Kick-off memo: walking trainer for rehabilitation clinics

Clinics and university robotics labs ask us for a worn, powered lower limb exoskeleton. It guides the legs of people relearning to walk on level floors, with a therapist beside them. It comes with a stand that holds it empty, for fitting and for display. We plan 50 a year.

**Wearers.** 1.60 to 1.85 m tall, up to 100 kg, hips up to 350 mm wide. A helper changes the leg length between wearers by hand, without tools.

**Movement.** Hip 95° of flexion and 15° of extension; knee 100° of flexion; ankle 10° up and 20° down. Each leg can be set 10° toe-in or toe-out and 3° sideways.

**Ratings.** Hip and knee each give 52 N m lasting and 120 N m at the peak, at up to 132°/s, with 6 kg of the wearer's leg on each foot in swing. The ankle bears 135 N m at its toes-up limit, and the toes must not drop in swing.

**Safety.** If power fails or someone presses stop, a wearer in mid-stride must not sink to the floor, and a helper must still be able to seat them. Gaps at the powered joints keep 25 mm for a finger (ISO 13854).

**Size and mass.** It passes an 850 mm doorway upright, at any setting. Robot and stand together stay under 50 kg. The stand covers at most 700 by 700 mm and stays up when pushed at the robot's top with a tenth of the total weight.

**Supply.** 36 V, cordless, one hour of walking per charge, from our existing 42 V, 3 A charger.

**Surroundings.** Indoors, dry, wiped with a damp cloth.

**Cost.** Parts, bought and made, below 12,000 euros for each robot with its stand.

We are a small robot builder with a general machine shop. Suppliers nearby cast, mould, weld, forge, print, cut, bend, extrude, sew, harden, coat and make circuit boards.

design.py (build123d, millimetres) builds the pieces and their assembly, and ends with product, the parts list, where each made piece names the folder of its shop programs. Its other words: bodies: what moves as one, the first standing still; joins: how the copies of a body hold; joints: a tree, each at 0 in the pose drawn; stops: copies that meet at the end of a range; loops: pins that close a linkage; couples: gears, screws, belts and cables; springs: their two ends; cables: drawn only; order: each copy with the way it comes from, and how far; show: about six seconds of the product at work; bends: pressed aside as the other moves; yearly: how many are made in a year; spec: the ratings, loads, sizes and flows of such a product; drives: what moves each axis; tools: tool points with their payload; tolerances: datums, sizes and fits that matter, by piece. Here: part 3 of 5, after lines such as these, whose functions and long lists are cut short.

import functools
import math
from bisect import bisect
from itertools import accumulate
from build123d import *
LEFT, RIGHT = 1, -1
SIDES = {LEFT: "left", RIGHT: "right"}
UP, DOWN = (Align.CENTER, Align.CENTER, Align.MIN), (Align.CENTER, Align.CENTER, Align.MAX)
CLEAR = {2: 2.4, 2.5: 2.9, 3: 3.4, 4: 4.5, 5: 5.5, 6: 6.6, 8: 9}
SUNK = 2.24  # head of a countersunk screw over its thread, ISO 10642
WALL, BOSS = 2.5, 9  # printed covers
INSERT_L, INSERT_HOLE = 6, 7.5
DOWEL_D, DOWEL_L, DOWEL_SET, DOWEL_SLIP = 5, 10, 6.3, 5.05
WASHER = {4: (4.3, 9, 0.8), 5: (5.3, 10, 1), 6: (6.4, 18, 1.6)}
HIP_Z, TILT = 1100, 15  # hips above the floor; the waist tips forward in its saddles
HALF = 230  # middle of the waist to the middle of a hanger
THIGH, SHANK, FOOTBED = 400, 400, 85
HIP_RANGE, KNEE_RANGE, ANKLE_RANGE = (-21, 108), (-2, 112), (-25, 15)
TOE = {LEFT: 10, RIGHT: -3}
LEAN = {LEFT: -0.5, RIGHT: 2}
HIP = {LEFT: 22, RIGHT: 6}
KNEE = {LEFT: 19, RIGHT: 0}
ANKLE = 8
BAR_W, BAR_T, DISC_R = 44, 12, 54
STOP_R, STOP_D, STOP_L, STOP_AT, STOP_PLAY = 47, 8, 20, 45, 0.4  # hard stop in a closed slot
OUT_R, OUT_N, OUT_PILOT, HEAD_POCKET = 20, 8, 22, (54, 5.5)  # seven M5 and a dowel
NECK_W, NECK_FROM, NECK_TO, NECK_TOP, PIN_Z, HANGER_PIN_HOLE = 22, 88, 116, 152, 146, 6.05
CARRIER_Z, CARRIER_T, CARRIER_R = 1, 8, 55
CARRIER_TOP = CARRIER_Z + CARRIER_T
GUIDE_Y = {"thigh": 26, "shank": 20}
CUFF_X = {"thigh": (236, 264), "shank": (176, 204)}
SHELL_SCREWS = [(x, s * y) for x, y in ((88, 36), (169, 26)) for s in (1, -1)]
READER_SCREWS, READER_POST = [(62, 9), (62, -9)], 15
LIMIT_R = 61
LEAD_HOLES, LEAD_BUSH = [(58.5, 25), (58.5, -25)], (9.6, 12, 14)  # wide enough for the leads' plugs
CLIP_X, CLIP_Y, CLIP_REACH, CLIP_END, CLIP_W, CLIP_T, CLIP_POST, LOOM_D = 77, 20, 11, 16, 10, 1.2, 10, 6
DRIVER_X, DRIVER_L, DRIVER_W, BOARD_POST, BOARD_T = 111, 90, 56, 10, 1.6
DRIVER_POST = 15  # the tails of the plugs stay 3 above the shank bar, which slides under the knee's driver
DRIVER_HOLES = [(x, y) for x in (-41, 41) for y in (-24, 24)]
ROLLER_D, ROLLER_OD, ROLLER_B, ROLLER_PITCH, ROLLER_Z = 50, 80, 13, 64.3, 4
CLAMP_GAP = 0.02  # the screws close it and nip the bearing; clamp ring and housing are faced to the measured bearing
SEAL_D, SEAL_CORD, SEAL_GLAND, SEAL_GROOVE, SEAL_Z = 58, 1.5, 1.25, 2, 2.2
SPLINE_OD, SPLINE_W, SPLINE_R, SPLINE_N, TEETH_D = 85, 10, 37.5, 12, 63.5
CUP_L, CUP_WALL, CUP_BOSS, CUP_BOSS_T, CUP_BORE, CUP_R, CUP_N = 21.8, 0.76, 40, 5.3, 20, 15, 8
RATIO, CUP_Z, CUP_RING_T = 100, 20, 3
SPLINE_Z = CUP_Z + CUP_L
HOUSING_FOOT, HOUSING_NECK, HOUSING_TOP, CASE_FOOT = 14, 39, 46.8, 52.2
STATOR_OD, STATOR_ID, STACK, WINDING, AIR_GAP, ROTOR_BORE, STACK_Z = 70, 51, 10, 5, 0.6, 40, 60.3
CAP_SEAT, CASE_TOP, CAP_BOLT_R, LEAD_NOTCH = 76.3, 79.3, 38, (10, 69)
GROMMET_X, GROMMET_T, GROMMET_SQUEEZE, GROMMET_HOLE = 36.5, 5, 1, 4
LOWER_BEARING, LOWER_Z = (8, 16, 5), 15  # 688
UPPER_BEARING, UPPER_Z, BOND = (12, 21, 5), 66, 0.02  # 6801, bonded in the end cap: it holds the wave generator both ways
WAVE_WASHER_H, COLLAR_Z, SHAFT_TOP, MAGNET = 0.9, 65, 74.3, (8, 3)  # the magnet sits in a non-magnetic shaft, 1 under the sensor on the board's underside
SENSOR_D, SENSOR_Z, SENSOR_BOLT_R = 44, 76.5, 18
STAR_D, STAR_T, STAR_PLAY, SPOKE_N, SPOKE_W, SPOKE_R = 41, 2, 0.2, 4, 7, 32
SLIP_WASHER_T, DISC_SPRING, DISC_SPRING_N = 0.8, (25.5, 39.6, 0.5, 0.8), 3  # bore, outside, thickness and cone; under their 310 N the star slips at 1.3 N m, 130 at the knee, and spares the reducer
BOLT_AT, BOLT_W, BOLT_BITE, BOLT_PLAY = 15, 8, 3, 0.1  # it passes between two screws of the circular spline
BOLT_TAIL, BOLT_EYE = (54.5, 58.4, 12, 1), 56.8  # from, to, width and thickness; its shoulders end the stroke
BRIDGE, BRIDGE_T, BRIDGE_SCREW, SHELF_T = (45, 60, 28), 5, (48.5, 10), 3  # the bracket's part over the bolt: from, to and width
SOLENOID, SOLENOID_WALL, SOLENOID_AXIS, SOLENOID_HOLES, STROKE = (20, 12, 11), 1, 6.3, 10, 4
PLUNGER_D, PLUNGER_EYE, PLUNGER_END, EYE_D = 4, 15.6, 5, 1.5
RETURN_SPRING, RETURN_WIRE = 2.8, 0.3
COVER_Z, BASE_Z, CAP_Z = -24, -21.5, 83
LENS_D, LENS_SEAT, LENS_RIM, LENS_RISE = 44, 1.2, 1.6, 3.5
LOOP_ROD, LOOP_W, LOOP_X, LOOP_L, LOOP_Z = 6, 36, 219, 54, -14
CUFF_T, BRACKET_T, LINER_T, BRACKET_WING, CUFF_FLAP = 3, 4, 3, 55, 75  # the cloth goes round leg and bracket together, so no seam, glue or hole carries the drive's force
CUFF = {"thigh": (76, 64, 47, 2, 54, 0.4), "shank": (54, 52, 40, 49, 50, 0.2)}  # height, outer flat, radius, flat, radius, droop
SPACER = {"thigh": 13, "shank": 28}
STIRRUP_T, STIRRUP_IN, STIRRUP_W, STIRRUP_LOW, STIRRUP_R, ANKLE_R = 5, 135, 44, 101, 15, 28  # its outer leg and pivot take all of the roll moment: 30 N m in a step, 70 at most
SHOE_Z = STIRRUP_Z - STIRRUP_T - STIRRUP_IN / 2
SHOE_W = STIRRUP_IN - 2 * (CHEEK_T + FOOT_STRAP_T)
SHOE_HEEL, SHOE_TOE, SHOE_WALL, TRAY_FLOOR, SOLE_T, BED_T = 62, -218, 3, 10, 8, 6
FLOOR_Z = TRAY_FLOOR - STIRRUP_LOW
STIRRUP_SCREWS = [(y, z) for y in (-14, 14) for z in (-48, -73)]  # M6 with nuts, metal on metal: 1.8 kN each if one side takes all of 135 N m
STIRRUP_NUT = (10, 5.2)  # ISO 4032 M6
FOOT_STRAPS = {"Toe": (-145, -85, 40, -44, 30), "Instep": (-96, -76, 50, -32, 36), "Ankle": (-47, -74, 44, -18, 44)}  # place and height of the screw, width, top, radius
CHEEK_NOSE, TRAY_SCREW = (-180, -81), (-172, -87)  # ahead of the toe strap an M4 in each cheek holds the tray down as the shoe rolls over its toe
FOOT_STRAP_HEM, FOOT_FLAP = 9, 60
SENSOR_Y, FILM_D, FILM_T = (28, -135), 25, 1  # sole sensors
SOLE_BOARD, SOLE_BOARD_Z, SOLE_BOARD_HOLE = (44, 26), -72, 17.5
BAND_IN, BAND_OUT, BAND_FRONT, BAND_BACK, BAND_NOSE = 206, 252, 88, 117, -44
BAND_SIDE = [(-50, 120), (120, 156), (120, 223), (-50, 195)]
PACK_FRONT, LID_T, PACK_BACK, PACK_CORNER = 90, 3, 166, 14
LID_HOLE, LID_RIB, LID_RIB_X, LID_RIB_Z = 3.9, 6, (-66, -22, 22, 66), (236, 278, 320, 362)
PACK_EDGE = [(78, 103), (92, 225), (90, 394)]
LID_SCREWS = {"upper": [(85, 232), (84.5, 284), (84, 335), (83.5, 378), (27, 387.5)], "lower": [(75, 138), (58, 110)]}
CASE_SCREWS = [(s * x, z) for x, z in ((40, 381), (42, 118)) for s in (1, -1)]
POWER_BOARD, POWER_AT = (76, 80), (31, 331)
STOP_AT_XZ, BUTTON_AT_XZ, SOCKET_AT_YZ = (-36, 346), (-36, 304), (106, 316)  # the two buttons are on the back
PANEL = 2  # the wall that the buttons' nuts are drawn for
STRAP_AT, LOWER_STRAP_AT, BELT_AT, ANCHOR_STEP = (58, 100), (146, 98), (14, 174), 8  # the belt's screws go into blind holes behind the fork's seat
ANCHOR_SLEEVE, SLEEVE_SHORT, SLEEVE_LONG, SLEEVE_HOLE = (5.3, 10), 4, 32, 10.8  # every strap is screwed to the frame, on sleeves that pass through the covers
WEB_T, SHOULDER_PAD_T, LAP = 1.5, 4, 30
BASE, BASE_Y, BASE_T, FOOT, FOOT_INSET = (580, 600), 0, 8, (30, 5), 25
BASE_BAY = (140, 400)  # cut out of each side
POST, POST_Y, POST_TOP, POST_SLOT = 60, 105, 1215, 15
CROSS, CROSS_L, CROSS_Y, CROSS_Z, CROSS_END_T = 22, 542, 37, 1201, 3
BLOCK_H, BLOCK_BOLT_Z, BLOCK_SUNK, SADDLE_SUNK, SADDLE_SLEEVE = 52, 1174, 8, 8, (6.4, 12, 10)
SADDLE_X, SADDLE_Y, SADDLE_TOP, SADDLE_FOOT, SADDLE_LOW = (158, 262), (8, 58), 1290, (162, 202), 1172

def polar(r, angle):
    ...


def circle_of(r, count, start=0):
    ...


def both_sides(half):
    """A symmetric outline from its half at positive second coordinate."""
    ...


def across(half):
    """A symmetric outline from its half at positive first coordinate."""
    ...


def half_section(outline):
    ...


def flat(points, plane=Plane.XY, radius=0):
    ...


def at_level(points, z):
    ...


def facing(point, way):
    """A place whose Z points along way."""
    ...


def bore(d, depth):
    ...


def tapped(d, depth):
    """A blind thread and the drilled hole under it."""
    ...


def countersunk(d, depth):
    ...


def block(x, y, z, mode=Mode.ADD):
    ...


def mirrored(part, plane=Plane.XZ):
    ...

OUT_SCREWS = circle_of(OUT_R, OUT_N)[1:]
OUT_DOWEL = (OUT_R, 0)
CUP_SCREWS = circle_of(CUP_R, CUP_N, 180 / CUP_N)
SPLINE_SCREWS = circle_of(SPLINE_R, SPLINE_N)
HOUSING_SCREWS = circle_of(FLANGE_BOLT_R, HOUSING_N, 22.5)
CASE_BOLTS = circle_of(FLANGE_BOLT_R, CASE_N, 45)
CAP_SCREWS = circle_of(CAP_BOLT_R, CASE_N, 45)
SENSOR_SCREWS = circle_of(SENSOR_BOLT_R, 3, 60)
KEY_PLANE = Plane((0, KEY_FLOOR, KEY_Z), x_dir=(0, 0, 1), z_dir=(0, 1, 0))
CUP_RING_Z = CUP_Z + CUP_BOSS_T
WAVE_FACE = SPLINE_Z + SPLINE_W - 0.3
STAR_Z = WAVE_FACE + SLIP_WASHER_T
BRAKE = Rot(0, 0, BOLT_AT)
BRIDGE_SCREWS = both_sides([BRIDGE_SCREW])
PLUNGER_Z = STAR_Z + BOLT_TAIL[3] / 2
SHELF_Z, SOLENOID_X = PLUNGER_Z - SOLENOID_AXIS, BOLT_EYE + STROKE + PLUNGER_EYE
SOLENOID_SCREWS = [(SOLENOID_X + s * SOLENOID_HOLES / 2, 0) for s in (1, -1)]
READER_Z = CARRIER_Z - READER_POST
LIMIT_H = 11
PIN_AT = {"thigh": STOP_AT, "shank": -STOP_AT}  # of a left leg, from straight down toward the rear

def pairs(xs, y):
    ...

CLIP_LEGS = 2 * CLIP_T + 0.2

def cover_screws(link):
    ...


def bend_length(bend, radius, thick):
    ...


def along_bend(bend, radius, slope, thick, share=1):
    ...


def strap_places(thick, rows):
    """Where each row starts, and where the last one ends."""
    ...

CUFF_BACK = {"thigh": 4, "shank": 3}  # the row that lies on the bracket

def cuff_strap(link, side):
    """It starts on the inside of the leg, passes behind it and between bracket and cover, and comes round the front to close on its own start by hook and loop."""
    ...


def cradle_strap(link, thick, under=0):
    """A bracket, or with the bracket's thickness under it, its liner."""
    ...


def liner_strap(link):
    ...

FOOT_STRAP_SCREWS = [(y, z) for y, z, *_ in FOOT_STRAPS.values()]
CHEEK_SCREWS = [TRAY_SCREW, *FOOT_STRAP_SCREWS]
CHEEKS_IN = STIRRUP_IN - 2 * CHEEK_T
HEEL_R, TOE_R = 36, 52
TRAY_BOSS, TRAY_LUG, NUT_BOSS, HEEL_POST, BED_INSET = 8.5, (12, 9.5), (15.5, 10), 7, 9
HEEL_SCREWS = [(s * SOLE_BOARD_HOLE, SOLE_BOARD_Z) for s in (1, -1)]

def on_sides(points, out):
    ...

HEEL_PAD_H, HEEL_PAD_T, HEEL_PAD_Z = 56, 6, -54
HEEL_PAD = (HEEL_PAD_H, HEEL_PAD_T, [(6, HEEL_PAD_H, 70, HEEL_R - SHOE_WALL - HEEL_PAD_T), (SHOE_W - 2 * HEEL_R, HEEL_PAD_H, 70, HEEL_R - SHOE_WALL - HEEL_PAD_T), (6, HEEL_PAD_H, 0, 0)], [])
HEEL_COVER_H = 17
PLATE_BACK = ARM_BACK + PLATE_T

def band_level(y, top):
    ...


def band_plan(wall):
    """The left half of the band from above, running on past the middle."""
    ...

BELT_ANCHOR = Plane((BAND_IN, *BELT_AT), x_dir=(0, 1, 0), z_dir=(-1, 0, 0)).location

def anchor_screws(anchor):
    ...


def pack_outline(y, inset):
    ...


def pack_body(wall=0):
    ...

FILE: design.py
def lid_screws(which):
    return [(s * x, z) for x, z in LID_SCREWS[which] for s in (1, -1)]


PACK_TOP = PACK_EDGE[2][1]
TOP_ANCHOR = Pos(*STRAP_AT, PACK_TOP) * Rot(0, 0, -90)
SOCKET_X = PACK_EDGE[1][0] - 1.5


def other_side(at):
    """The same place on the right side, for a piece that is symmetric about its own XZ plane."""
    plane = Plane(at)
    flip = lambda v: Vector(-v.X, v.Y, v.Z)
    return Plane(flip(plane.origin), x_dir=flip(plane.x_dir), z_dir=flip(plane.z_dir)).location


TOP_SCREWS = anchor_screws(TOP_ANCHOR) + anchor_screws(other_side(TOP_ANCHOR))


def make_backpack_case():
    rim = PACK_FRONT + LID_T
    lid_mouths = [facing((x, rim, z), (0, -1, 0)) for which in LID_SCREWS for x, z in lid_screws(which)]
    post_mouths = [facing((x, PLATE_BACK, z), (0, -1, 0)) for x, z in CASE_SCREWS]
    with BuildPart() as posts:
        with Locations(*post_mouths):
            Cylinder(BOSS / 2, PACK_BACK, align=DOWN)
    with BuildPart() as case:
        add(pack_body())
        add(pack_body(WALL), mode=Mode.SUBTRACT)
        add(posts.part & pack_body(WALL / 2))
        with Locations(*lid_mouths):
            Cylinder(BOSS / 2 + 0.5, INSERT_HOLE + 2, align=DOWN)
        with Locations(*TOP_SCREWS):
            bore(SLEEVE_HOLE, 2 * WALL)
        with Locations(*lid_mouths, *post_mouths):
            bore(4, INSERT_HOLE)
        gap = 0.5
        extrude(flat([(y, band_level(y if top else PACK_FRONT, top) + (gap if top else -gap)) for y, top in ((80, False), (BAND_BACK + gap, False), (BAND_BACK + gap, True), (80, True))], Plane.YZ),
                amount=120, both=True, mode=Mode.SUBTRACT)  # the band passes through
        with Locations(*[facing((x, PACK_BACK, z), (0, 1, 0)) for x, z in (STOP_AT_XZ, BUTTON_AT_XZ)]):
            bore(16.2, 2 * WALL)
        with Locations(facing((SOCKET_X, *SOCKET_AT_YZ), (1, 0, 0))):
            Cylinder(9, WALL, align=DOWN)
            Cylinder(9, 3, align=UP, mode=Mode.SUBTRACT)
            bore(12.2, 2 * WALL)
        with BuildSketch(Plane.XZ.offset(-PACK_BACK)):  # vents over the power board
            with Locations(POWER_AT):
                with GridLocations(0, 8, 1, 7):
                    SlotOverall(44, 2.5)
        extrude(amount=2 * WALL, mode=Mode.SUBTRACT)
    return case.part


def lid(which):
    top = which == "upper"
    edge = band_level(PACK_FRONT + LID_T * top, top) + (0.8 if top else -0.8)
    with BuildPart() as plate:
        extrude(pack_outline(PACK_FRONT, 0), amount=LID_T, dir=(0, 1, 0))
        chamfer(plate.faces().sort_by(Axis.Y)[0].edges(), 1)
        block((-100, 100), (0, 200), (edge, 500 if top else 0), Mode.INTERSECT)
        with Locations(*[facing((x, PACK_FRONT, z), (0, -1, 0)) for x, z in lid_screws(which)]):
            bore(LID_HOLE, LID_T)
        if top:
            inside = (PACK_FRONT + LID_T, PACK_FRONT + LID_T + LID_RIB)
            for x in LID_RIB_X:
                block((x - WALL / 2, x + WALL / 2), inside, (LID_RIB_Z[0], LID_RIB_Z[-1]))
            for z in LID_RIB_Z:
                block((LID_RIB_X[0] - WALL / 2, LID_RIB_X[-1] + WALL / 2), inside, (z - WALL / 2, z + WALL / 2))
    return plate.part


def make_upper_lid():
    return lid("upper")


def make_lower_lid():
    return lid("lower")


def make_stop_button_body():
    with BuildPart() as body:
        revolve(half_section([(0, -9.5), (8, -9.5), (8, 0), (10, 0), (10, 5, 1), (6.7, 5), (6.7, 0.2), (0, 0.2)]), Axis.Z)
    return body.part


def make_stop_button_head():
    with BuildPart() as head:
        with Locations((0, 0, 13)):
            Cylinder(15, 14, align=UP)
        fillet(head.edges().group_by(Axis.Z)[-1], 7)
        fillet(head.edges().group_by(Axis.Z)[0], 1.5)
        with Locations((0, 0, 4.2)):
            Cylinder(6.55, 10, align=UP)
    return head.part


def make_stop_button_nut():
    with BuildPart() as ring:
        with BuildSketch(Plane.XY.offset(-PANEL)):
            Circle(10)
            Circle(8, mode=Mode.SUBTRACT)
            with PolarLocations(10, 12):
                Circle(1, mode=Mode.SUBTRACT)
        extrude(amount=-4)
    return ring.part


def make_stop_button_contacts():
    with BuildPart() as contacts:
        block((-10, 10), (-10, 10), (-9.5, -15.5))
        fillet(contacts.edges().filter_by(Axis.Z), 2)
        with Locations((0, 0, -15.5)):
            with GridLocations(8.8, 0, 2, 1):
                Box(8.5, 17.8, 12.5, align=DOWN)
        with Locations((0, 0, -28)):
            with GridLocations(8.8, 13.3, 2, 2):
                Box(2.8, 0.5, 6, align=DOWN)
    return contacts.part


def make_power_button_body():
    with BuildPart() as body:
        revolve(half_section([(0, -26), (7, -26), (7, -15), (8, -15), (8, 0), (9, 0), (9, 2, 0.8), (6.1, 2), (6.1, -3), (0, -3)]), Axis.Z)
        with Locations((0, 0, -26)):
            with GridLocations(4, 0, 3, 1):
                Box(0.5, 2.8, 7, align=DOWN)
    return body.part


def make_power_button_cap():
    with BuildPart() as cap:
        with Locations((0, 0, -0.5)):
            Cylinder(6, 2.5, align=UP)
    return cap.part


def make_charge_socket():
    """GX12; the wall lies on its flange at z = 0."""
    with BuildPart() as socket:
        revolve(half_section([(0, -6.5), (6, -6.5), (6, -2), (7.5, -2), (7.5, 0), (6, 0), (6, 9.5, 0.4), (4.8, 9.5), (4.8, 1), (0, 1)]), Axis.Z)
        with at_level(circle_of(2.7, 3), -10):
            Cylinder(0.5, 17.5, align=UP)
    return socket.part


# ---- Stand

POST_LOW = FOOT[1] + BASE_T
POST_CORES = [(a * POST_SLOT, b * POST_SLOT) for a in (1, -1) for b in (1, -1)]
T_SLOT = [(-4, 0), (-4, -2.2), (-8.25, -2.2), (-8.25, -4.6), (-4, -9), (4, -9), (8.25, -4.6), (8.25, -2.2), (4, -2.2), (4, 0)]  # slot 8
POST_TAP, CORE_D, POST_HOLLOW = 22, 6.8, 10


def post_outline():
    side = [(-POST / 2 + 1.5, POST / 2), *((x + s * POST_SLOT, y + POST / 2) for s in (-1, 1) for x, y in T_SLOT), (POST / 2 - 1.5, POST / 2)]
    return [p for turned in (side, [(y, -x) for x, y in side], [(-x, -y) for x, y in side], [(-y, x) for x, y in side]) for p in turned]


def post_hollow():
    arm, waist = POST / 2 - 3, 4
    side = [(-waist, arm), (waist, arm), (waist, 21), (POST_HOLLOW - 1, 17), (POST_HOLLOW - 1, POST_HOLLOW - 1), (17, POST_HOLLOW - 1), (21, waist)]
    return [p for turned in (side, [(y, -x) for x, y in side], [(-x, -y) for x, y in side], [(-y, x) for x, y in side]) for p in turned]


def make_stand_post():
    with BuildPart() as post:
        with BuildSketch():
            add(flat(post_outline()[::-1]))
            add(flat(post_hollow()[::-1]), mode=Mode.SUBTRACT)
            with Locations(*POST_CORES):
                Circle(CORE_D / 2, mode=Mode.SUBTRACT)
        extrude(amount=POST_TOP - POST_LOW, dir=(0, 0, 1))
        with Locations(*[facing((x, y, 0), (0, 0, -1)) for x, y in POST_CORES]):
            bore(8, POST_TAP)
    return post.part


def make_stand_base():
    with BuildPart() as base:
        with BuildSketch() as plan:
            with Locations((0, BASE_Y)):
                Rectangle(*BASE)
                with Locations((BASE[0] / 2, 0), (-BASE[0] / 2, 0)):
                    Rectangle(2 * BASE_BAY[0], BASE_BAY[1], mode=Mode.SUBTRACT)
            fillet(plan.vertices(), 30)
        extrude(amount=BASE_T)
        with Locations(*[facing((x, POST_Y + y, 0), (0, 0, -1)) for x, y in POST_CORES]):
            countersunk(8, BASE_T)
    return base.part


def make_stand_foot():
    with BuildPart() as foot:
        Cone(0.42 * FOOT[0], FOOT[0] / 2, FOOT[1], align=DOWN)
    return foot.part


BLOCK_FRONT, BLOCK_BACK, BLOCK_LEDGE = CROSS_Y + CROSS / 2, POST_Y - POST / 2, 8
BLOCK_TOP = CROSS_Z + CROSS / 2


def make_stand_block():
    with BuildPart() as head:
        block((-POST / 2, POST / 2), (BLOCK_FRONT - BLOCK_LEDGE, BLOCK_BACK), (BLOCK_TOP - BLOCK_H, BLOCK_TOP))
        block((-POST, POST), (0, BLOCK_FRONT), (BLOCK_TOP - CROSS, BLOCK_TOP), Mode.SUBTRACT)  # the cross bar lies on this ledge
        with Locations(facing((0, BLOCK_FRONT, CROSS_Z), (0, -1, 0))):
            tapped(8, 16)
        with Locations(*[facing((s * POST_SLOT, BLOCK_FRONT - BLOCK_LEDGE, BLOCK_BOLT_Z), (0, -1, 0)) for s in (1, -1)]):
            bore(CLEAR[8], POST)
            bore(14, BLOCK_SUNK)
    return head.part


def make_slot_nut():
    """It lies under the lips of a slot whose face is z = 0, along Y."""
    with BuildPart() as nut:
        extrude(flat(across([(3.8, -0.8), (3.8, -2.2), (6.8, -2.2), (6.8, -5), (3.5, -8.4)]), Plane.XZ), amount=11, both=True)
        Hole(4)
    return nut.part


SADDLE_SCREW_X = sum(SADDLE_FOOT) / 2


def make_stand_cross_bar():
    with BuildPart() as bar:
        Box(CROSS_L, CROSS, CROSS)
        with Locations(facing((0, -CROSS / 2, 0), (0, -1, 0))):
            bore(CLEAR[8], CROSS)
        with at_level([(s * SADDLE_SCREW_X, 0) for s in (1, -1)], CROSS / 2):
            bore(6, CROSS)
    return bar.part


def make_cross_bar_end():
    with BuildPart() as end:
        with BuildSketch():
            RectangleRounded(CROSS, CROSS, 1)
        extrude(amount=CROSS_END_T)
    return end.part


WAIST = Pos(0, 0, HIP_Z) * Rot(TILT, 0, 0)


@functools.cache
def make_left_saddle():
    """The corner of the band drops between its two prongs."""
    with BuildPart() as bed:
        extrude(band_plan(-0.6), amount=400, dir=(0, 0, 1))
        extrude(flat([*BAND_SIDE[:2], (BAND_SIDE[1][0], 400), (BAND_SIDE[0][0], 400)], Plane.YZ), amount=300, both=True, mode=Mode.INTERSECT)
    with BuildPart() as saddle:
        block(SADDLE_X, SADDLE_Y, (BLOCK_TOP, SADDLE_TOP))
        fillet(saddle.edges().filter_by(Axis.Z), 4)
        block(SADDLE_FOOT, (SADDLE_Y[0] + 6, SADDLE_Y[1]), (SADDLE_LOW, BLOCK_TOP))
        add(bed.part.moved(WAIST), mode=Mode.SUBTRACT)
        block((0, 300), (CROSS_Y - CROSS / 2 - 0.2, CROSS_Y + CROSS / 2 + 0.2), (BLOCK_TOP - CROSS, BLOCK_TOP), Mode.SUBTRACT)
        with Locations(facing((SADDLE_SCREW_X, CROSS_Y, SADDLE_LOW), (0, 0, -1))):
            bore(SADDLE_SLEEVE[1] + 0.6, 20)  # a sleeve takes the screw's preload
            bore(WASHER[6][1] + 1, SADDLE_SUNK)
    return saddle.part


def make_right_saddle():
    return mirrored(make_left_saddle(), Plane.YZ)


# ---- Standard parts


def tube(inside, outside, height):
    with BuildPart() as part:
        Cylinder(outside / 2, height, align=UP)
        if inside:
            Hole(inside / 2)
    return part.part


@functools.cache
def screw(kind, d, length):
    tip = [(0, -length), (d / 2, -length, min(0.12 * d, 0.6))]
    if kind == "ISO4762":
        head, top, key = {2: 3.8, 3: 5.5, 4: 7, 5: 8.5, 6: 10, 8: 13}[d] / 2, d, {2: 1.5, 3: 2.5, 4: 3, 5: 4, 6: 5, 8: 6}[d]
        outline = [*tip, (d / 2, 0), (head, 0), (head, top, 0.1 * d), (0, top)]
    elif kind == "ISO7380":
        head, top, key = {2.5: 4.7, 3: 5.7, 4: 7.6, 5: 9.5, 6: 10.5}[d] / 2, 0.55 * d, {2.5: 1.5, 3: 2, 4: 2.5, 5: 3, 6: 4}[d]
        outline = [*tip, (d / 2, 0), (head, 0), (head, 0.15 * top), (0.85 * head, 0.55 * top), (0.5 * head, top), (0, top)]
    elif kind == "ISO4026":
        top, key, outline = 0, d / 2, [*tip, (d / 2, 0), (0, 0)]
    else:
        head, top, key = SUNK * d / 2, 0, {3: 2, 4: 2.5, 5: 3, 6: 4, 8: 5}[d]
        outline = [*tip, (d / 2, d / 2 - head), (head, 0), (0, 0)]
    with BuildPart() as part:
        revolve(half_section(outline), Axis.Z)
        with BuildSketch(Plane.XY.offset(top)):
            RegularPolygon(key / 2, 6, major_radius=False)
        extrude(amount=-0.4 * d, mode=Mode.SUBTRACT)
    return part.part


def nut(d, flats, height, z=0):
    with BuildPart() as part:
        with BuildSketch(Plane.XY.offset(z)):
            RegularPolygon(flats / 2, 6, major_radius=False)
            Circle(d / 2, mode=Mode.SUBTRACT)
        extrude(amount=height)
    return part.part


def insert(d, length):
    with BuildPart() as part:
        Cylinder((d + 1) / 2, length, align=DOWN)
        Hole(d / 2)
    return part.part


def dowel(d, length):
    with BuildPart() as part:
        Cylinder(d / 2, length, align=UP)
        chamfer(part.edges().filter_by(GeomType.CIRCLE), d / 10)
    return part.part


def standoff(length):
    with BuildPart() as part:
        revolve(half_section([(0, -6), (1.5, -6, 0.3), (1.5, -0.75), (1.2, -0.75), (1.2, 0), (3.25, 0, 0.45), (3.25, length, 0.45), (1.5, length), (1.5, length - 6), (0, length - 6)]), Axis.Z)
        with BuildSketch():
            RegularPolygon(2.75, 6, major_radius=False, rotation=30)
        extrude(amount=length, both=True, mode=Mode.INTERSECT)
    return part.part


def o_ring(d):
    with BuildPart() as part:
        Torus((d + SEAL_CORD) / 2, SEAL_CORD / 2)
    return part.part

def bearing_ring(size, outer):
    """The row of balls is one ridge on the inner ring."""
    inside, outside, width = size
    split, rim = (inside + 0.325 * (outside - inside) + 0.1 * outer) / 2, (outside if outer else inside) / 2
    with BuildPart() as ring:
        revolve(half_section([(rim, 0), (split, 0), (split, width / 2 - 0.4), (split + 0.3, width / 2), (split, width / 2 + 0.4), (split, width), (rim, width)]), Axis.Z)
    return ring.part


# ---- Harness, as it hangs
# All webbing is cut straight from the 38 mm roll, left and right alike, and the two pads are mirror images. The hang of the empty harness
# lies only in its folds: (way along the middle line, skew of the fold, angle (positive: up), inside radius).

WEB_W, PAD_W, HEM, STRAP_BAR_T = 38, 55, 8, 3
WEB_L = {"shoulder web": 145, "shoulder tail": 195, "lower strap": 465, "belt": 340}
PAD_LINE = [(80, 0), (190, 55), (90, -30), (10, 0)]  # length and turn of each part of a pad's middle line: it curves from the neck to under the arm
HEM_ROUND = bend_length(180, STRAP_BAR_T / 2, WEB_T)
HEM_FOLD = (2 * HEM + HEM_ROUND / 2, 0, 180, STRAP_BAR_T / 2)  # an anchored end is folded round a steel bar, which two M5 screws clamp over its whole width
ANCHOR_WAY = 3 * HEM + HEM_ROUND
FOLDS = {
    ("shoulder web", LEFT): [(50, -2, -85, 4), (103, -2, 28, 9)],
    ("shoulder web", RIGHT): [(58, 31, -103, 4), (95, -38, -18, 13)],
    ("shoulder pad", LEFT): [(55, 55, -12, 55), (107, 18, -6, 60), (286, -35, 24, 45), (323, -38, 28, 20)],
    ("shoulder pad", RIGHT): [(84, 18, -63, 20), (140, -16, 56, 20), (258, -42, 43, 25), (304, -41, 61, 25)],
    ("shoulder tail", LEFT): [(44, 15, -59, 12)],
    ("shoulder tail", RIGHT): [(64, 19, -34, 35)],
    ("lower strap", LEFT): [(55, 27, -85, 4), (231, 52, -60, 6), (278, -5, 56, 6), (330, 0, 37, 9), (386, 9, -42, 30)],
    ("lower strap", RIGHT): [(67, -6, -104, 11), (281, -35, 39, 12), (330, 45, -50, 12)],
}
BELT_HANG = [(45, -4, 70, 3), (80, -52, 105, 3), (219, 3, 42, 14), (256, -15, -93, 8)]
LOCK_L, LOCK_WAY = 34, {LEFT: 305, RIGHT: 240}
BUCKLE_W, BUCKLE_H, BUCKLE_L, BUCKLE_SOCKET, BUCKLE_SLOT, BUCKLE_BAR, BUCKLE_WALL, BUCKLE_MOUTH = 43.5, 8.5, 63, 41, 4, 4, 1.5, 7.5
BELT_EYE, BELT_TURN = 2.6, 210  # its end turns round the buckle's bar: sewn at the socket, pulled to length at the plug


@functools.cache
def middle_line(kind, side):
    edges, start, way = [], Vector(), Vector(1, 0)
    for length, turn in PAD_LINE if kind == "shoulder pad" else [(WEB_L[kind], 0)]:
        middle, end = (start + way.rotate(Axis.Z, side * turn * f / 2) * length * (2 * math.sin(math.radians(turn * f / 2)) / math.radians(turn) if turn else f) for f in (0.5, 1))
        edges.append(Edge.make_three_point_arc(start, middle, end) if turn else Edge.make_line(start, end))
        start, way = end, way.rotate(Axis.Z, side * turn)
    return Wire(edges)


def on_middle(kind, side, way):
    line = middle_line(kind, side)
    return Plane(line @ (way / line.length), x_dir=line % (way / line.length), z_dir=(0, 0, 1)).location


def cloth_thickness(kind):
    return SHOULDER_PAD_T if kind == "shoulder pad" else WEB_T


def anchored(kind):
    return kind not in ("shoulder pad", "shoulder tail")


def harness_blank(kind, side):
    with BuildSketch() as blank:
        if kind == "shoulder pad":
            SlotArc(middle_line(kind, side), PAD_W)
        else:
            Rectangle(WEB_L[kind], WEB_W, align=(Align.MIN, Align.CENTER))
        if anchored(kind):
            with Locations(*pairs([HEM, ANCHOR_WAY], ANCHOR_STEP)):
                Circle(CLEAR[5] / 2, mode=Mode.SUBTRACT)
    return blank.sketch


def harness_folds(kind, side):
    """Where each fold starts in the blank, how much of it the fold takes, its angle and its radius."""
    for way, skew, angle, radius in [HEM_FOLD] * anchored(kind) + FOLDS[kind, side]:
        length = bend_length(angle, radius, cloth_thickness(kind))
        yield on_middle(kind, side, way) * Rot(0, 0, skew) * Pos(-length / 2, 0), length, angle, radius


def hang_places(kind, side):
    """Where the blank's origin goes with each of its flat parts."""
    places = [Location()]
    for start, length, angle, radius in harness_folds(kind, side):
        places.append(places[-1] * start * along_bend(angle, radius, 0, cloth_thickness(kind)) * Pos(-length, 0) * start.inverse())
    return places


def blank_across(blank, at):
    """From and to: where a place's Y axis crosses a blank."""
    rim = blank.face().outer_wire().moved(at.inverse())
    crossings = [p.Y for edge in rim.edges() for p in edge.find_intersection_points(Edge.make_line((0, -2 * PAD_W), (0, 2 * PAD_W)))]
    return min(crossings), max(crossings)


def harness_strap(kind, side):
    blank, thick, places = harness_blank(kind, side), cloth_thickness(kind), hang_places(kind, side)
    rest = blank.face()
    with BuildPart() as band:
        for place, (start, length, angle, radius) in zip(places, harness_folds(kind, side)):
            done, rest = (rest.split(Plane(start * Plane.YZ.offset(x).location), keep) for x, keep in ((0, Keep.BOTTOM), (length, Keep.TOP)))
            extrude(done.moved(place), amount=thick, dir=Plane(place).z_dir)
            sections = []
            for share in (k / 8 for k in range(9)):
                low, high = blank_across(blank, start * Pos(length * share, 0))
                section = Face(Wire.make_polygon([(0, low, 0), (0, high, 0), (0, high, thick), (0, low, thick)]))
                sections.append(section.moved(place * start * along_bend(angle, radius, 0, thick, share)))
            loft(sections)
        extrude(rest.moved(places[-1]), amount=thick, dir=Plane(places[-1]).z_dir)
    return band.part


FOLDS.update({("belt", s): [(way, s * skew, *rest) for way, skew, *rest in BELT_HANG] for s in SIDES})
BELT_HEM, BELT_END = hang_places("belt", LEFT)[1], hang_places("belt", LEFT)[-1]
BELT_LEVEL = BELT_ANCHOR * Pos(-ANCHOR_WAY, 0) * BELT_HEM.inverse() * BELT_END  # its last flat part runs straight across
BELT_BAR_WAY, BELT_ROUND = BELT_LEVEL.position.X - BUCKLE_L / 2 + BUCKLE_BAR / 2 + 0.2, bend_length(BELT_TURN, BELT_EYE, WEB_T)
FOLDS.update({("belt", s): [*FOLDS["belt", s], (BELT_BAR_WAY + BELT_ROUND / 2, 0, -BELT_TURN, BELT_EYE), (BELT_BAR_WAY + BELT_ROUND + 9.3, 0, BELT_TURN - 180, 3)] for s in SIDES})


def make_strap_bar():
    with BuildPart() as bar:
        with BuildSketch():
            RectangleRounded(2 * HEM, WEB_W, 2)
            with Locations(*pairs([0], ANCHOR_STEP)):
                Circle(CLEAR[5] / 2, mode=Mode.SUBTRACT)
        extrude(amount=STRAP_BAR_T)
    return bar.part


def make_left_shoulder_web():
    return harness_strap("shoulder web", LEFT)


def make_right_shoulder_web():
    return harness_strap("shoulder web", RIGHT)


def make_left_shoulder_pad():
    return harness_strap("shoulder pad", LEFT)


def make_right_shoulder_pad():
    return harness_strap("shoulder pad", RIGHT)


def make_left_shoulder_tail():
    return harness_strap("shoulder tail", LEFT)


def make_right_shoulder_tail():
    return harness_strap("shoulder tail", RIGHT)


def make_left_lower_strap():
    return harness_strap("lower strap", LEFT)


def make_right_lower_strap():
    return harness_strap("lower strap", RIGHT)


def make_left_belt():
    return harness_strap("belt", LEFT)


def make_right_belt():
    return harness_strap("belt", RIGHT)


def make_ladder_lock():
    """The lower strap runs under the end bars and over the middle one; the shoulder strap's tail goes round an end bar and closes by hook and loop."""
    bar, bite = 3, 0.3
    with BuildPart() as lock:
        with BuildSketch(Plane.XY.offset(-bar)):
            RectangleRounded(LOCK_L, WEB_W + 7, 3)
        extrude(amount=2 * bar + WEB_T)
        with BuildSketch(Plane.XZ):
            with Locations((0, WEB_T / 2)):
                Rectangle(LOCK_L, 2 * bar + WEB_T)
            with Locations(((LOCK_L - 5) / 2, WEB_T + bar / 2), ((5 - LOCK_L) / 2, WEB_T + bar / 2), (0, -bar / 2)):
                Rectangle(5, bar + 2 * bite, mode=Mode.SUBTRACT)
        extrude(amount=WEB_W / 2 + 0.5, both=True, mode=Mode.SUBTRACT)
    return lock.part


BUCKLE_POCKET = BUCKLE_SOCKET - 1.6 * BUCKLE_BAR - BUCKLE_SLOT


def make_buckle_socket():
    window, clear = BUCKLE_POCKET - BUCKLE_MOUTH, BUCKLE_H - 2 * BUCKLE_WALL
    with BuildPart() as socket:
        with BuildSketch():
            with Locations((-BUCKLE_SOCKET / 2, 0)):
                RectangleRounded(BUCKLE_SOCKET, BUCKLE_W, 3)
            with Locations(*pairs([-BUCKLE_MOUTH - 0.45 * window], 0.62 * BUCKLE_W)):
                Ellipse(0.42 * window, 0.27 * BUCKLE_W, mode=Mode.SUBTRACT)
        extrude(amount=BUCKLE_H)
        extrude(flat(both_sides([(0, BUCKLE_H / 2), (-0.7 * BUCKLE_POCKET, BUCKLE_H / 2), (-BUCKLE_SOCKET, 0.22 * BUCKLE_H)]), Plane((0, 0, BUCKLE_H / 2), x_dir=(1, 0, 0), z_dir=(0, -1, 0))),
                amount=BUCKLE_W, both=True, mode=Mode.INTERSECT)
        with Locations((-BUCKLE_POCKET / 2, 0, BUCKLE_H / 2)):
            Box(BUCKLE_POCKET, 0.84 * BUCKLE_W, clear, mode=Mode.SUBTRACT)
        with Locations((-BUCKLE_MOUTH - 0.43 * window, 0, BUCKLE_H / 2)):
            Box(0.86 * window, BUCKLE_W + 1, clear, mode=Mode.SUBTRACT)
        with Locations((BUCKLE_BAR + BUCKLE_SLOT / 2 - BUCKLE_SOCKET, 0)):
            Box(BUCKLE_SLOT, WEB_W + 1, 3 * BUCKLE_H, mode=Mode.SUBTRACT)
    return socket.part


def make_buckle_plug():
    tip, base, arm, barb = BUCKLE_POCKET - 1, BUCKLE_L - BUCKLE_SOCKET, 0.42 * BUCKLE_W - 0.2, -BUCKLE_MOUTH - 0.2
    prong = [(1, arm - 2.8), (1, arm), (barb, arm), (barb, BUCKLE_W / 2), ((barb - tip) / 2, 0.47 * BUCKLE_W), (-tip, 0.24 * BUCKLE_W), (-tip, 0.17 * BUCKLE_W), ((barb - tip) / 2, arm - 2.8)]
    with BuildPart() as plug:
        extrude(flat(both_sides([(0.1, BUCKLE_H / 2), (0.2 * base, BUCKLE_H / 2), (base, 0.2 * BUCKLE_H)]), Plane((0, 0, BUCKLE_H / 2), x_dir=(1, 0, 0), z_dir=(0, -1, 0))), amount=BUCKLE_W / 2, both=True)
        fillet(plug.edges().group_by(Axis.X)[-1].filter_by(Axis.Z), 3)
        with BuildSketch(Plane.XY.offset(BUCKLE_WALL + 0.2)):
            Polygon(*prong, align=None)
            mirror(about=Plane.XZ)
            with Locations((1 - 0.42 * tip, 0)):
                Rectangle(0.84 * tip, 0.12 * BUCKLE_W)
        extrude(amount=BUCKLE_H - 2 * BUCKLE_WALL - 0.4, dir=(0, 0, 1))
        with Locations(*[(base - BUCKLE_BAR - BUCKLE_SLOT / 2 - k * (BUCKLE_BAR + BUCKLE_SLOT), 0) for k in (0, 1)]):
            Box(BUCKLE_SLOT, WEB_W + 1, 3 * BUCKLE_H, mode=Mode.SUBTRACT)
    return plug.part


# ---- Where every copy lies, on which body, and the order in which it goes in

# Every screw that goes into metal, brass inserts apart, gets medium thread lock. The screws of the drives and of the outer ankle pivots are class 12.9.
PLACES, BODIES, JOINS = {}, {"stand": []}, []
OVER = Rot(180, 0, 0)


def xyz(vector):
    return [round(v, 5) + 0 for v in vector]


def point(at, *local):
    return xyz((at * Pos(*local)).position)


def heading(at, *local):
    return xyz((at * Pos(*local)).position - at.position)


def book(name, body, at):
    PLACES.setdefault(name, []).append(at)
    BODIES.setdefault(body, []).append(newest(name))
    return newest(name)


def newest(name, back=0):
    return f"{name}-{len(PLACES[name]) - back}"


def put(name, body, places, way=(0, 0, 1), travel=50, join=None):
    """The steps that bring in copies of a piece, each along a way given in its own frame. join: (other copy, kind)."""
    steps = {}
    for at in places if isinstance(places, list) else [places]:
        steps.setdefault(tuple(heading(at, *way)), []).append(book(name, body, at))
        if join:
            JOINS.append([newest(name), *join])
    return [{"put": names, "from": list(along), "travel": travel} for along, names in steps.items()]


def put_unit(parts, at, way=(0, 0, 1), travel=50):
    """The parts of one bought unit: (name, body)."""
    return [{"put": [book(name, body, at) for name, body in parts], "from": heading(at, *way), "travel": travel}]


def lay(name, body, at, join=None, how="wound"):
    book(name, body, at)
    if join:
        JOINS.append([newest(name), *join])
    return [{"put": [newest(name)], "in_place": how}]


def group(name, steps, way, travel=0):
    """Built aside, then brought in along a way, or along a path of several moves."""
    return [{"group": name, "steps": steps}, {"put": [f"@{name}"], **({"from": way, "travel": travel} if travel else {"path": way})}]


def spots(at, points, z, over=False):
    return [at * Pos(x, y, z) * (OVER if over else Location()) for x, y in points]


def inserts(size, body, places, host):
    return put(f"Insert M{size}", body, places, travel=10, join=(host, "press"))  # knurled, and melted in with a hot tip


def leg_frames(s):
    fork = WAIST * Pos(s * HALF, 0, 0) * Rot(0, 0, -s * TOE[s])
    hanger = fork * Pos(0, 0, PIN_Z) * Rot(0, -s * LEAN[s], 0) * Plane((s * BAR_T / 2, 0, -PIN_Z), x_dir=(0, 0, -1), z_dir=(s, 0, 0)).location
    thigh = hanger * Rot(0, 0, -s * HIP[s])
    thigh_bar = thigh * Pos(THIGH, 0, CARRIER_Z)
    shank = thigh_bar * Rot(0, 0, s * KNEE[s])
    ankle = shank * Pos(SHANK, 0, 0)
    foot = ankle * Rot(0, 0, -s * ANKLE)
    shoe = foot * Plane((0, 0, SHOE_Z), x_dir=(0, 0, s), z_dir=(-1, 0, 0)).location
    return {"fork": fork, "hanger": hanger, "thigh": thigh, "thigh bar": thigh_bar, "shank": shank, "shank bar": ankle, "stay": ankle, "foot": foot, "shoe": shoe}


FRAMES = {s: leg_frames(s) for s in SIDES}
JOINT_OF, UPPER_OF = {"thigh": "hip", "shank": "knee"}, {"thigh": "hanger", "shank": "thigh bar"}
DOWNWARD = (0, 0, -1)
JOINTS, STOPS, LOOPS, COUPLES, DRIVES, SPRINGS, TOOLS = [], [], [], [], [], [], []


def star_steps(name, rotor, at):
    steps = put("Brake washer", rotor, at * Pos(0, 0, WAVE_FACE), travel=8) + put("Brake star", name, at * Pos(0, 0, STAR_Z) * Rot(0, 0, BOLT_AT + 180 / SPOKE_N), travel=8)
    steps += put("Brake washer", rotor, at * Pos(0, 0, STAR_Z + STAR_T), travel=8)
    for k in range(DISC_SPRING_N):  # nested; the rotor hub presses them down by 0.4
        steps += put("Brake disc spring", rotor, at * Pos(0, 0, STAR_Z + STAR_T + SLIP_WASHER_T + k * DISC_SPRING[2]), travel=8)
    JOINTS.append({"name": name, "type": "hinge", "on": rotor, "moves": name, "at": point(at, 0, 0, STAR_Z + STAR_T / 2), "axis": heading(at, 0, 0, 1), "holds_by": [newest("Brake washer"), newest("Brake star")]})
    return steps


def brake_steps(name, body, at):
    coil, bolt = at * Pos(SOLENOID_X, 0, SHELF_Z) * Rot(0, 0, 180), at * Pos(STROKE, 0)
    link = put_unit([("Solenoid frame", body), ("Solenoid coil", body), ("Solenoid spring", body)], coil)
    link[0]["put"].append(book("Solenoid plunger", name, coil * Pos(0, SOLENOID_AXIS, SOLENOID_AXIS) * Rot(90, 0, 0)))
    link += put("Brake bolt", name, bolt, (-1, 0, 0), 10) + put("Brake pin", name, bolt * Pos(BOLT_EYE, 0, PLUNGER_Z - PLUNGER_D / 2), travel=8, join=(newest("Solenoid plunger"), "press"))
    steps = put("Brake bracket", body, at) + group(f"{name} bolt", link, heading(at, 1, 0, 0), 30)
    steps += put("Cap screw M2x4", body, spots(at, SOLENOID_SCREWS, SHELF_Z - SHELF_T, True), travel=8)
    JOINTS.append({"name": name, "type": "slide", "on": body, "moves": name, "at": point(at, BRIDGE_SCREW[0], 0, PLUNGER_Z), "axis": heading(at, -1, 0, 0), "range": [0, STROKE]})
    STOPS.extend({"joint": name, "at": end, "between": [newest(a), newest(b)]} for end, a, b in ((0, "Solenoid plunger", "Solenoid frame"), (STROKE, "Brake bolt", "Brake bracket")))
    SPRINGS.append({"copy": newest("Solenoid spring"), **{end: [on, point(coil, SOLENOID[0] / 2 + x, 0, SOLENOID_AXIS)] for end, on, x in (("from", body, 0), ("to", name, RETURN_SPRING))}})
    DRIVES.append({"joint": name, "by": [newest("Solenoid frame"), newest("Solenoid plunger")], "rated": 0.6, "peak": 4, "speed": 200})
    return group(name, steps, heading(at, 1, 0, 0), 30) + put("Button screw M3x10", body, spots(at, BRIDGE_SCREWS, CASE_FOOT + BRIDGE_T), travel=12)


def drive_steps(s, link):
    """The housing turns with the link below; the flexspline holds on to the bar of the link above."""
    side, joint = SIDES[s], f"{SIDES[s]} {JOINT_OF[link]}"
    low, high, rotor = f"{side} {link}", f"{side} {UPPER_OF[link]}", f"{joint} rotor"
    at, up = FRAMES[s][link], FRAMES[s][UPPER_OF[link]]
    outward, pin, braked = heading(at, 0, 0, 1), s * PIN_AT[link], link == "shank"
    steps = put(f"{link.title()} carrier", low, at)
    steps += put("Stop pin", low, at * Pos(*polar(STOP_R, pin), CARRIER_TOP - STOP_L), DOWNWARD, 20, (newest(f"{link.title()} carrier"), "press"))
    steps += put("Lead bush", low, spots(at, LEAD_HOLES, CARRIER_TOP), travel=12, join=(newest(f"{link.title()} carrier"), "snap"))
    hub = put("Output hub", high, up)
    hub += put("Dowel", high, up * Pos(*OUT_DOWEL, CLAMP_GAP + DOWEL_SET - DOWEL_L), DOWNWARD, 12, (newest("Output hub"), "press"))
    hub += put_unit([("Roller bearing inner ring", high), ("Roller bearing outer ring", low)], at * Pos(0, 0, ROLLER_Z), DOWNWARD, 25)
    steps += group(f"{joint} output", hub, outward, 20)
    steps += put("Gear housing", low, at, travel=20)
    steps += put("Cap screw M4x12", low, spots(at, HOUSING_SCREWS, HOUSING_FOOT))
    steps += put("Wave washer", high, up * Pos(0, 0, LOWER_Z - WAVE_WASHER_H))
    steps += put("Flexspline", high, up * Pos(0, 0, SPLINE_Z) * Rot(0, 0, 180 / CUP_N))
    steps += put("Flexspline clamp ring", high, up)
    steps += put("Cap screw M6x20", high, spots(up, CUP_SCREWS, CUP_RING_Z + CUP_RING_T))
    steps += put("Circular spline", low, at * Pos(0, 0, SPLINE_Z), travel=15)
    steps += put("Cap screw M4x20", low, spots(at, SPLINE_SCREWS, SPLINE_Z + SPLINE_W))
    steps += put("Case O-ring", low, at * Pos(0, 0, HOUSING_TOP - SEAL_GROOVE / 2), travel=15)

    shaft = put("Rotor shaft", rotor, at)
    shaft += put("Key", rotor, at * KEY_PLANE.location, travel=10)
    magnets = put("Rotor hub", rotor, at * Rot(0, 0, 90)) + put("Motor rotor", rotor, at * Pos(0, 0, STACK_Z), travel=20, join=(newest("Rotor hub"), "glue"))
    shaft += group(f"{joint} magnets", magnets, heading(at, *DOWNWARD), 60)
    wave = put("Wave generator", rotor, at * Pos(0, 0, SPLINE_Z), DOWNWARD)
    shaft += group(f"{joint} star", wave + star_steps(f"{joint} slip", rotor, at), heading(at, *DOWNWARD), 50) if braked else wave
    shaft += put("Shaft nut, thread lock", rotor, at * Pos(0, 0, SPLINE_Z) * OVER, travel=35)
    shaft += put_unit([("Lower bearing inner ring", rotor), ("Lower bearing outer ring", high)], at * Pos(0, 0, LOWER_Z), DOWNWARD, 10)
    shaft += put_unit([("Upper bearing inner ring", rotor), ("Upper bearing outer ring", low)], at * Pos(0, 0, UPPER_Z), travel=15)
    JOINS.extend([newest(f"{which} bearing inner ring"), newest("Rotor shaft"), "press"] for which in ("Lower", "Upper"))  # with retaining compound
    shaft += put("Encoder magnet", rotor, at * Pos(0, 0, SHAFT_TOP - MAGNET[1]), travel=8, join=(newest("Rotor shaft"), "glue"))
    steps += group(rotor, shaft, outward, 50)

    case = "Knee motor case" if braked else "Motor case"
    stator = put(case, low, at) + put_unit([("Motor stator", low), ("Motor windings", low)], at * Pos(0, 0, STACK_Z), travel=30)
    JOINS.append([newest("Motor stator"), newest(case), "glue"])
    steps += group(f"{joint} stator", stator, outward, 35)
    steps += put("Cap screw M4x12", low, spots(at, CASE_BOLTS, CASE_FOOT))
    steps += put("Phase grommet", low, at * Plane((GROMMET_X, 0, LEAD_NOTCH[1]), x_dir=(0, 1, 0), z_dir=(1, 0, 0)).location, (0, 1, 0), 15)
    steps += put("Motor end cap", low, at, travel=20, join=(newest("Upper bearing outer ring"), "glue"))
    steps += put("Countersunk screw M3x8", low, spots(at, CAP_SCREWS, CASE_TOP), travel=12)
    steps += put("Motor encoder board", low, at * Pos(0, 0, SENSOR_Z), travel=10)
    steps += put("Button screw M2.5x5", low, spots(at, SENSOR_SCREWS, SENSOR_Z + BOARD_T), travel=10)

    seal = put("Bearing clamp ring", high, up) + lay("Joint O-ring", high, up * Pos(0, 0, SEAL_Z), how="opened")
    steps += group(f"{joint} seal", seal, heading(at, *DOWNWARD), 15)
    bar = f"{side.title()} {UPPER_OF[link]}"
    steps += put(bar, high, up, DOWNWARD, 20)
    steps += put("Cap screw M5x16", high, spots(up, OUT_SCREWS, HEAD_POCKET[1] - BAR_T, True), travel=25)
    steps += put("Encoder ring", high, up * Pos(0, 0, -BAR_T), DOWNWARD, 10, (newest(bar), "glue"))
    steps += put("Standoff 15", low, spots(at, READER_SCREWS, CARRIER_Z, True), travel=15)
    steps += put("Encoder reader", low, at, DOWNWARD, 15)
    steps += put("Button screw M3x6", low, spots(at, READER_SCREWS, READER_Z - BOARD_T, True), travel=10)
    steps += put("Limit switch", low, at * Rot(0, 0, pin) * Pos(LIMIT_R, 0, CARRIER_Z), DOWNWARD, 20)
    steps += put("Button screw M3x16", low, spots(at, [polar(LIMIT_R, pin)], CARRIER_Z - LIMIT_H, True), travel=20)
    loom = s if link == "thigh" else -s
    post = at * Plane((CLIP_X, loom * CLIP_Y, CARRIER_Z), x_dir=(0, -loom, 0), z_dir=DOWNWARD).location
    clip = post * Pos(0, 0, CLIP_POST)
    steps += put("Spacer 10", low, post, travel=15) + put("Loom clip", low, clip * Pos(-CLIP_REACH, 0), travel=10)
    steps += put("Washer M4", low, clip * Pos(0, 0, CLIP_LEGS), travel=8) + put("Button screw M4x20", low, clip * Pos(0, 0, CLIP_LEGS + WASHER[4][2]), travel=25)
    driver = at * Pos(DRIVER_X, 0, CARRIER_TOP)
    steps += board_steps("Driver board", low, driver, DRIVER_HOLES, DRIVER_POST)
    if braked:
        steps += brake_steps(f"{joint} brake", low, at * BRAKE)

    now, (least, most) = (HIP[s], HIP_RANGE) if link == "thigh" else (KNEE[s], KNEE_RANGE)
    axis = heading(at, 0, 0, -s if link == "thigh" else s)
    JOINTS.append({"name": joint, "type": "hinge", "on": high, "moves": low, "at": point(at, 0, 0, 0), "axis": axis, "range": [least - now, most - now]})
    JOINTS.append({"name": rotor, "type": "hinge", "on": low, "moves": rotor, "at": point(at, 0, 0, STACK_Z), "axis": axis})
    STOPS.extend({"joint": joint, "at": end - now, "between": [newest("Stop pin"), newest(bar)]} for end in (least, most))
    COUPLES.append({"follows": rotor, "drive": joint, "ratio": RATIO, "between": [newest("Wave generator"), newest("Flexspline")], "unit": True})
    DRIVES.append({"joint": joint, "by": [newest("Motor stator"), newest("Motor rotor")], "rated": 52, "peak": 120, "speed": 132, "brake": braked})  # a dead hip is only damped by its shorted motor, so that the wearer can be sat down
    return steps


def board_steps(name, body, at, holes, post=BOARD_POST):
    steps = put(f"Standoff {post}", body, spots(at, holes, 0), travel=12) + put(name, body, at * Pos(0, 0, post), travel=15)
    return steps + put("Button screw M3x6", body, spots(at, holes, post + BOARD_T), travel=10)


BRACKET_Z = COVER_Z - CUFF_T


def cover_steps(s, link):
    body, at, name = f"{SIDES[s]} {link}", FRAMES[s][link], f"{SIDES[s].title()} {link}"
    cup = put(f"{name} shell", body, at)
    cup += inserts(3, body, spots(at, SHELL_SCREWS, CARRIER_TOP, True) + spots(at, cover_screws(link), BASE_Z, True), newest(f"{name} shell"))
    cup += put("Lens", body, at * Pos(0, 0, CAP_Z - LENS_SEAT), travel=8, join=(newest(f"{name} shell"), "glue"))
    steps = group(f"{body} shell", cup, heading(at, 0, 0, 1), 110)
    steps += put("Cap screw M3x12", body, spots(at, SHELL_SCREWS, CARRIER_Z, True), travel=40)
    steps += put(f"{name} cover", body, at, DOWNWARD, 25)
    steps += put("Countersunk screw M3x8", body, spots(at, cover_screws(link), COVER_Z, True), travel=12)
    if link == "shank":
        steps += put("Guard loop", body, at * Pos(LOOP_X, 0, LOOP_Z), (1, 0, 0), 15, (newest(f"{name} cover"), "glue"))

    cuff, bolts = "Thigh cuff" if link == "thigh" else "Calf cuff", pairs(CUFF_X[link], GUIDE_Y[link])
    middle = at * Plane((sum(CUFF_X[link]) / 2, 0, COVER_Z), x_dir=(0, -s, 0), z_dir=DOWNWARD).location * Pos(-CUFF[link][1] / 2, 0)
    steps += put(f"Spacer {SPACER[link]}", body, spots(at, bolts, BRACKET_Z), DOWNWARD, 30)
    steps += lay(f"{SIDES[s].title()} {cuff.lower()}", body, middle * strap_places(*cuff_strap(link, s)[1:3])[CUFF_BACK[link]].inverse())
    back = strap_places(*cradle_strap(link, BRACKET_T)[1:])[1]
    steps += put(f"{cuff} bracket", body, middle * Pos(0, 0, CUFF_T) * back.inverse(), tuple(heading(back, 0, 0, 1)), 10)
    steps += put("Countersunk screw M4x25" if link == "thigh" else "Countersunk screw M4x40", body, spots(at, bolts, BRACKET_Z - BRACKET_T, True), travel=42)
    steps += lay(f"{cuff} liner", body, middle * Pos(0, 0, CUFF_T + BRACKET_T) * strap_places(*liner_strap(link)[1:3])[1].inverse(), (newest(f"{cuff} bracket"), "glue"))
    return steps


def shoe_steps(s):
    body, at = f"{SIDES[s]} foot", FRAMES[s]["shoe"]
    steps = put("Shoe tray", body, at)
    tray = newest("Shoe tray")
    heel = at * Plane((0, SHOE_HEEL, SOLE_BOARD_Z), x_dir=(-1, 0, 0), z_dir=(0, 1, 0)).location
    heel_holes = [(x, 0) for x, _ in HEEL_SCREWS]

    def sides(points, out):
        return [at * place for place in on_sides(points, out)]

    steps += inserts(4, body, sides(FOOT_STRAP_SCREWS, SHOE_W / 2) + sides([TRAY_SCREW], CHEEKS_IN / 2), tray) + inserts(3, body, spots(heel, heel_holes, HEEL_POST), tray)
    steps += put("Force sensor", body, spots(at, [(0, y) for y in SENSOR_Y], FLOOR_Z - FILM_T), travel=10, join=(tray, "glue"))
    steps += put("Footbed", body, at * Pos(0, 0, FLOOR_Z), travel=60, join=(tray, "glue"))
    back = Plane((0, SHOE_HEEL - SHOE_WALL, HEEL_PAD_Z), x_dir=(1, 0, 0), z_dir=(0, -1, 0)).location * Pos(HEEL_R - SHOE_W / 2, 0)
    steps += lay("Heel pad", body, at * back * strap_places(*HEEL_PAD[1:3])[1].inverse(), (tray, "glue"))
    for name, (y, z, *_) in FOOT_STRAPS.items():
        for kind, k in (("tab", s), ("strap", -s)):
            steps += lay(f"{name} {kind}", body, at * Plane((k * SHOE_W / 2, y, z - FOOT_STRAP_HEM), x_dir=(0, 0, 1), z_dir=(k, 0, 0)).location)
    steps += put("Nut M6", body, sides(STIRRUP_SCREWS, CHEEKS_IN / 2 - STIRRUP_NUT[1]), travel=8)
    steps += put("Foot plate", body, at, DOWNWARD, 80) + put("Button screw M4x12", body, sides(CHEEK_SCREWS, STIRRUP_IN / 2), travel=14)
    steps += put(f"{SIDES[s].title()} stirrup", body, at, DOWNWARD, 135)
    steps += put("Button screw M6x16", body, sides(STIRRUP_SCREWS, STIRRUP_IN / 2 + STIRRUP_T), travel=18)
    steps += put("Sole", body, at * Pos(0, 0, -STIRRUP_LOW - SOLE_T), DOWNWARD, 10, (tray, "glue"))
    steps += put("Sole board", body, heel * Pos(0, 0, HEEL_POST), travel=10) + put("Heel cover", body, heel, travel=20)
    steps += put("Button screw M3x16", body, spots(heel, heel_holes, HEEL_COVER_H), travel=20)
    TOOLS.append({"on": newest("Footbed"), "at": point(at, 0, -60, -FOOTBED), "payload_kg": 6})  # the weight of a wearer's leg that the drives swing
    return steps
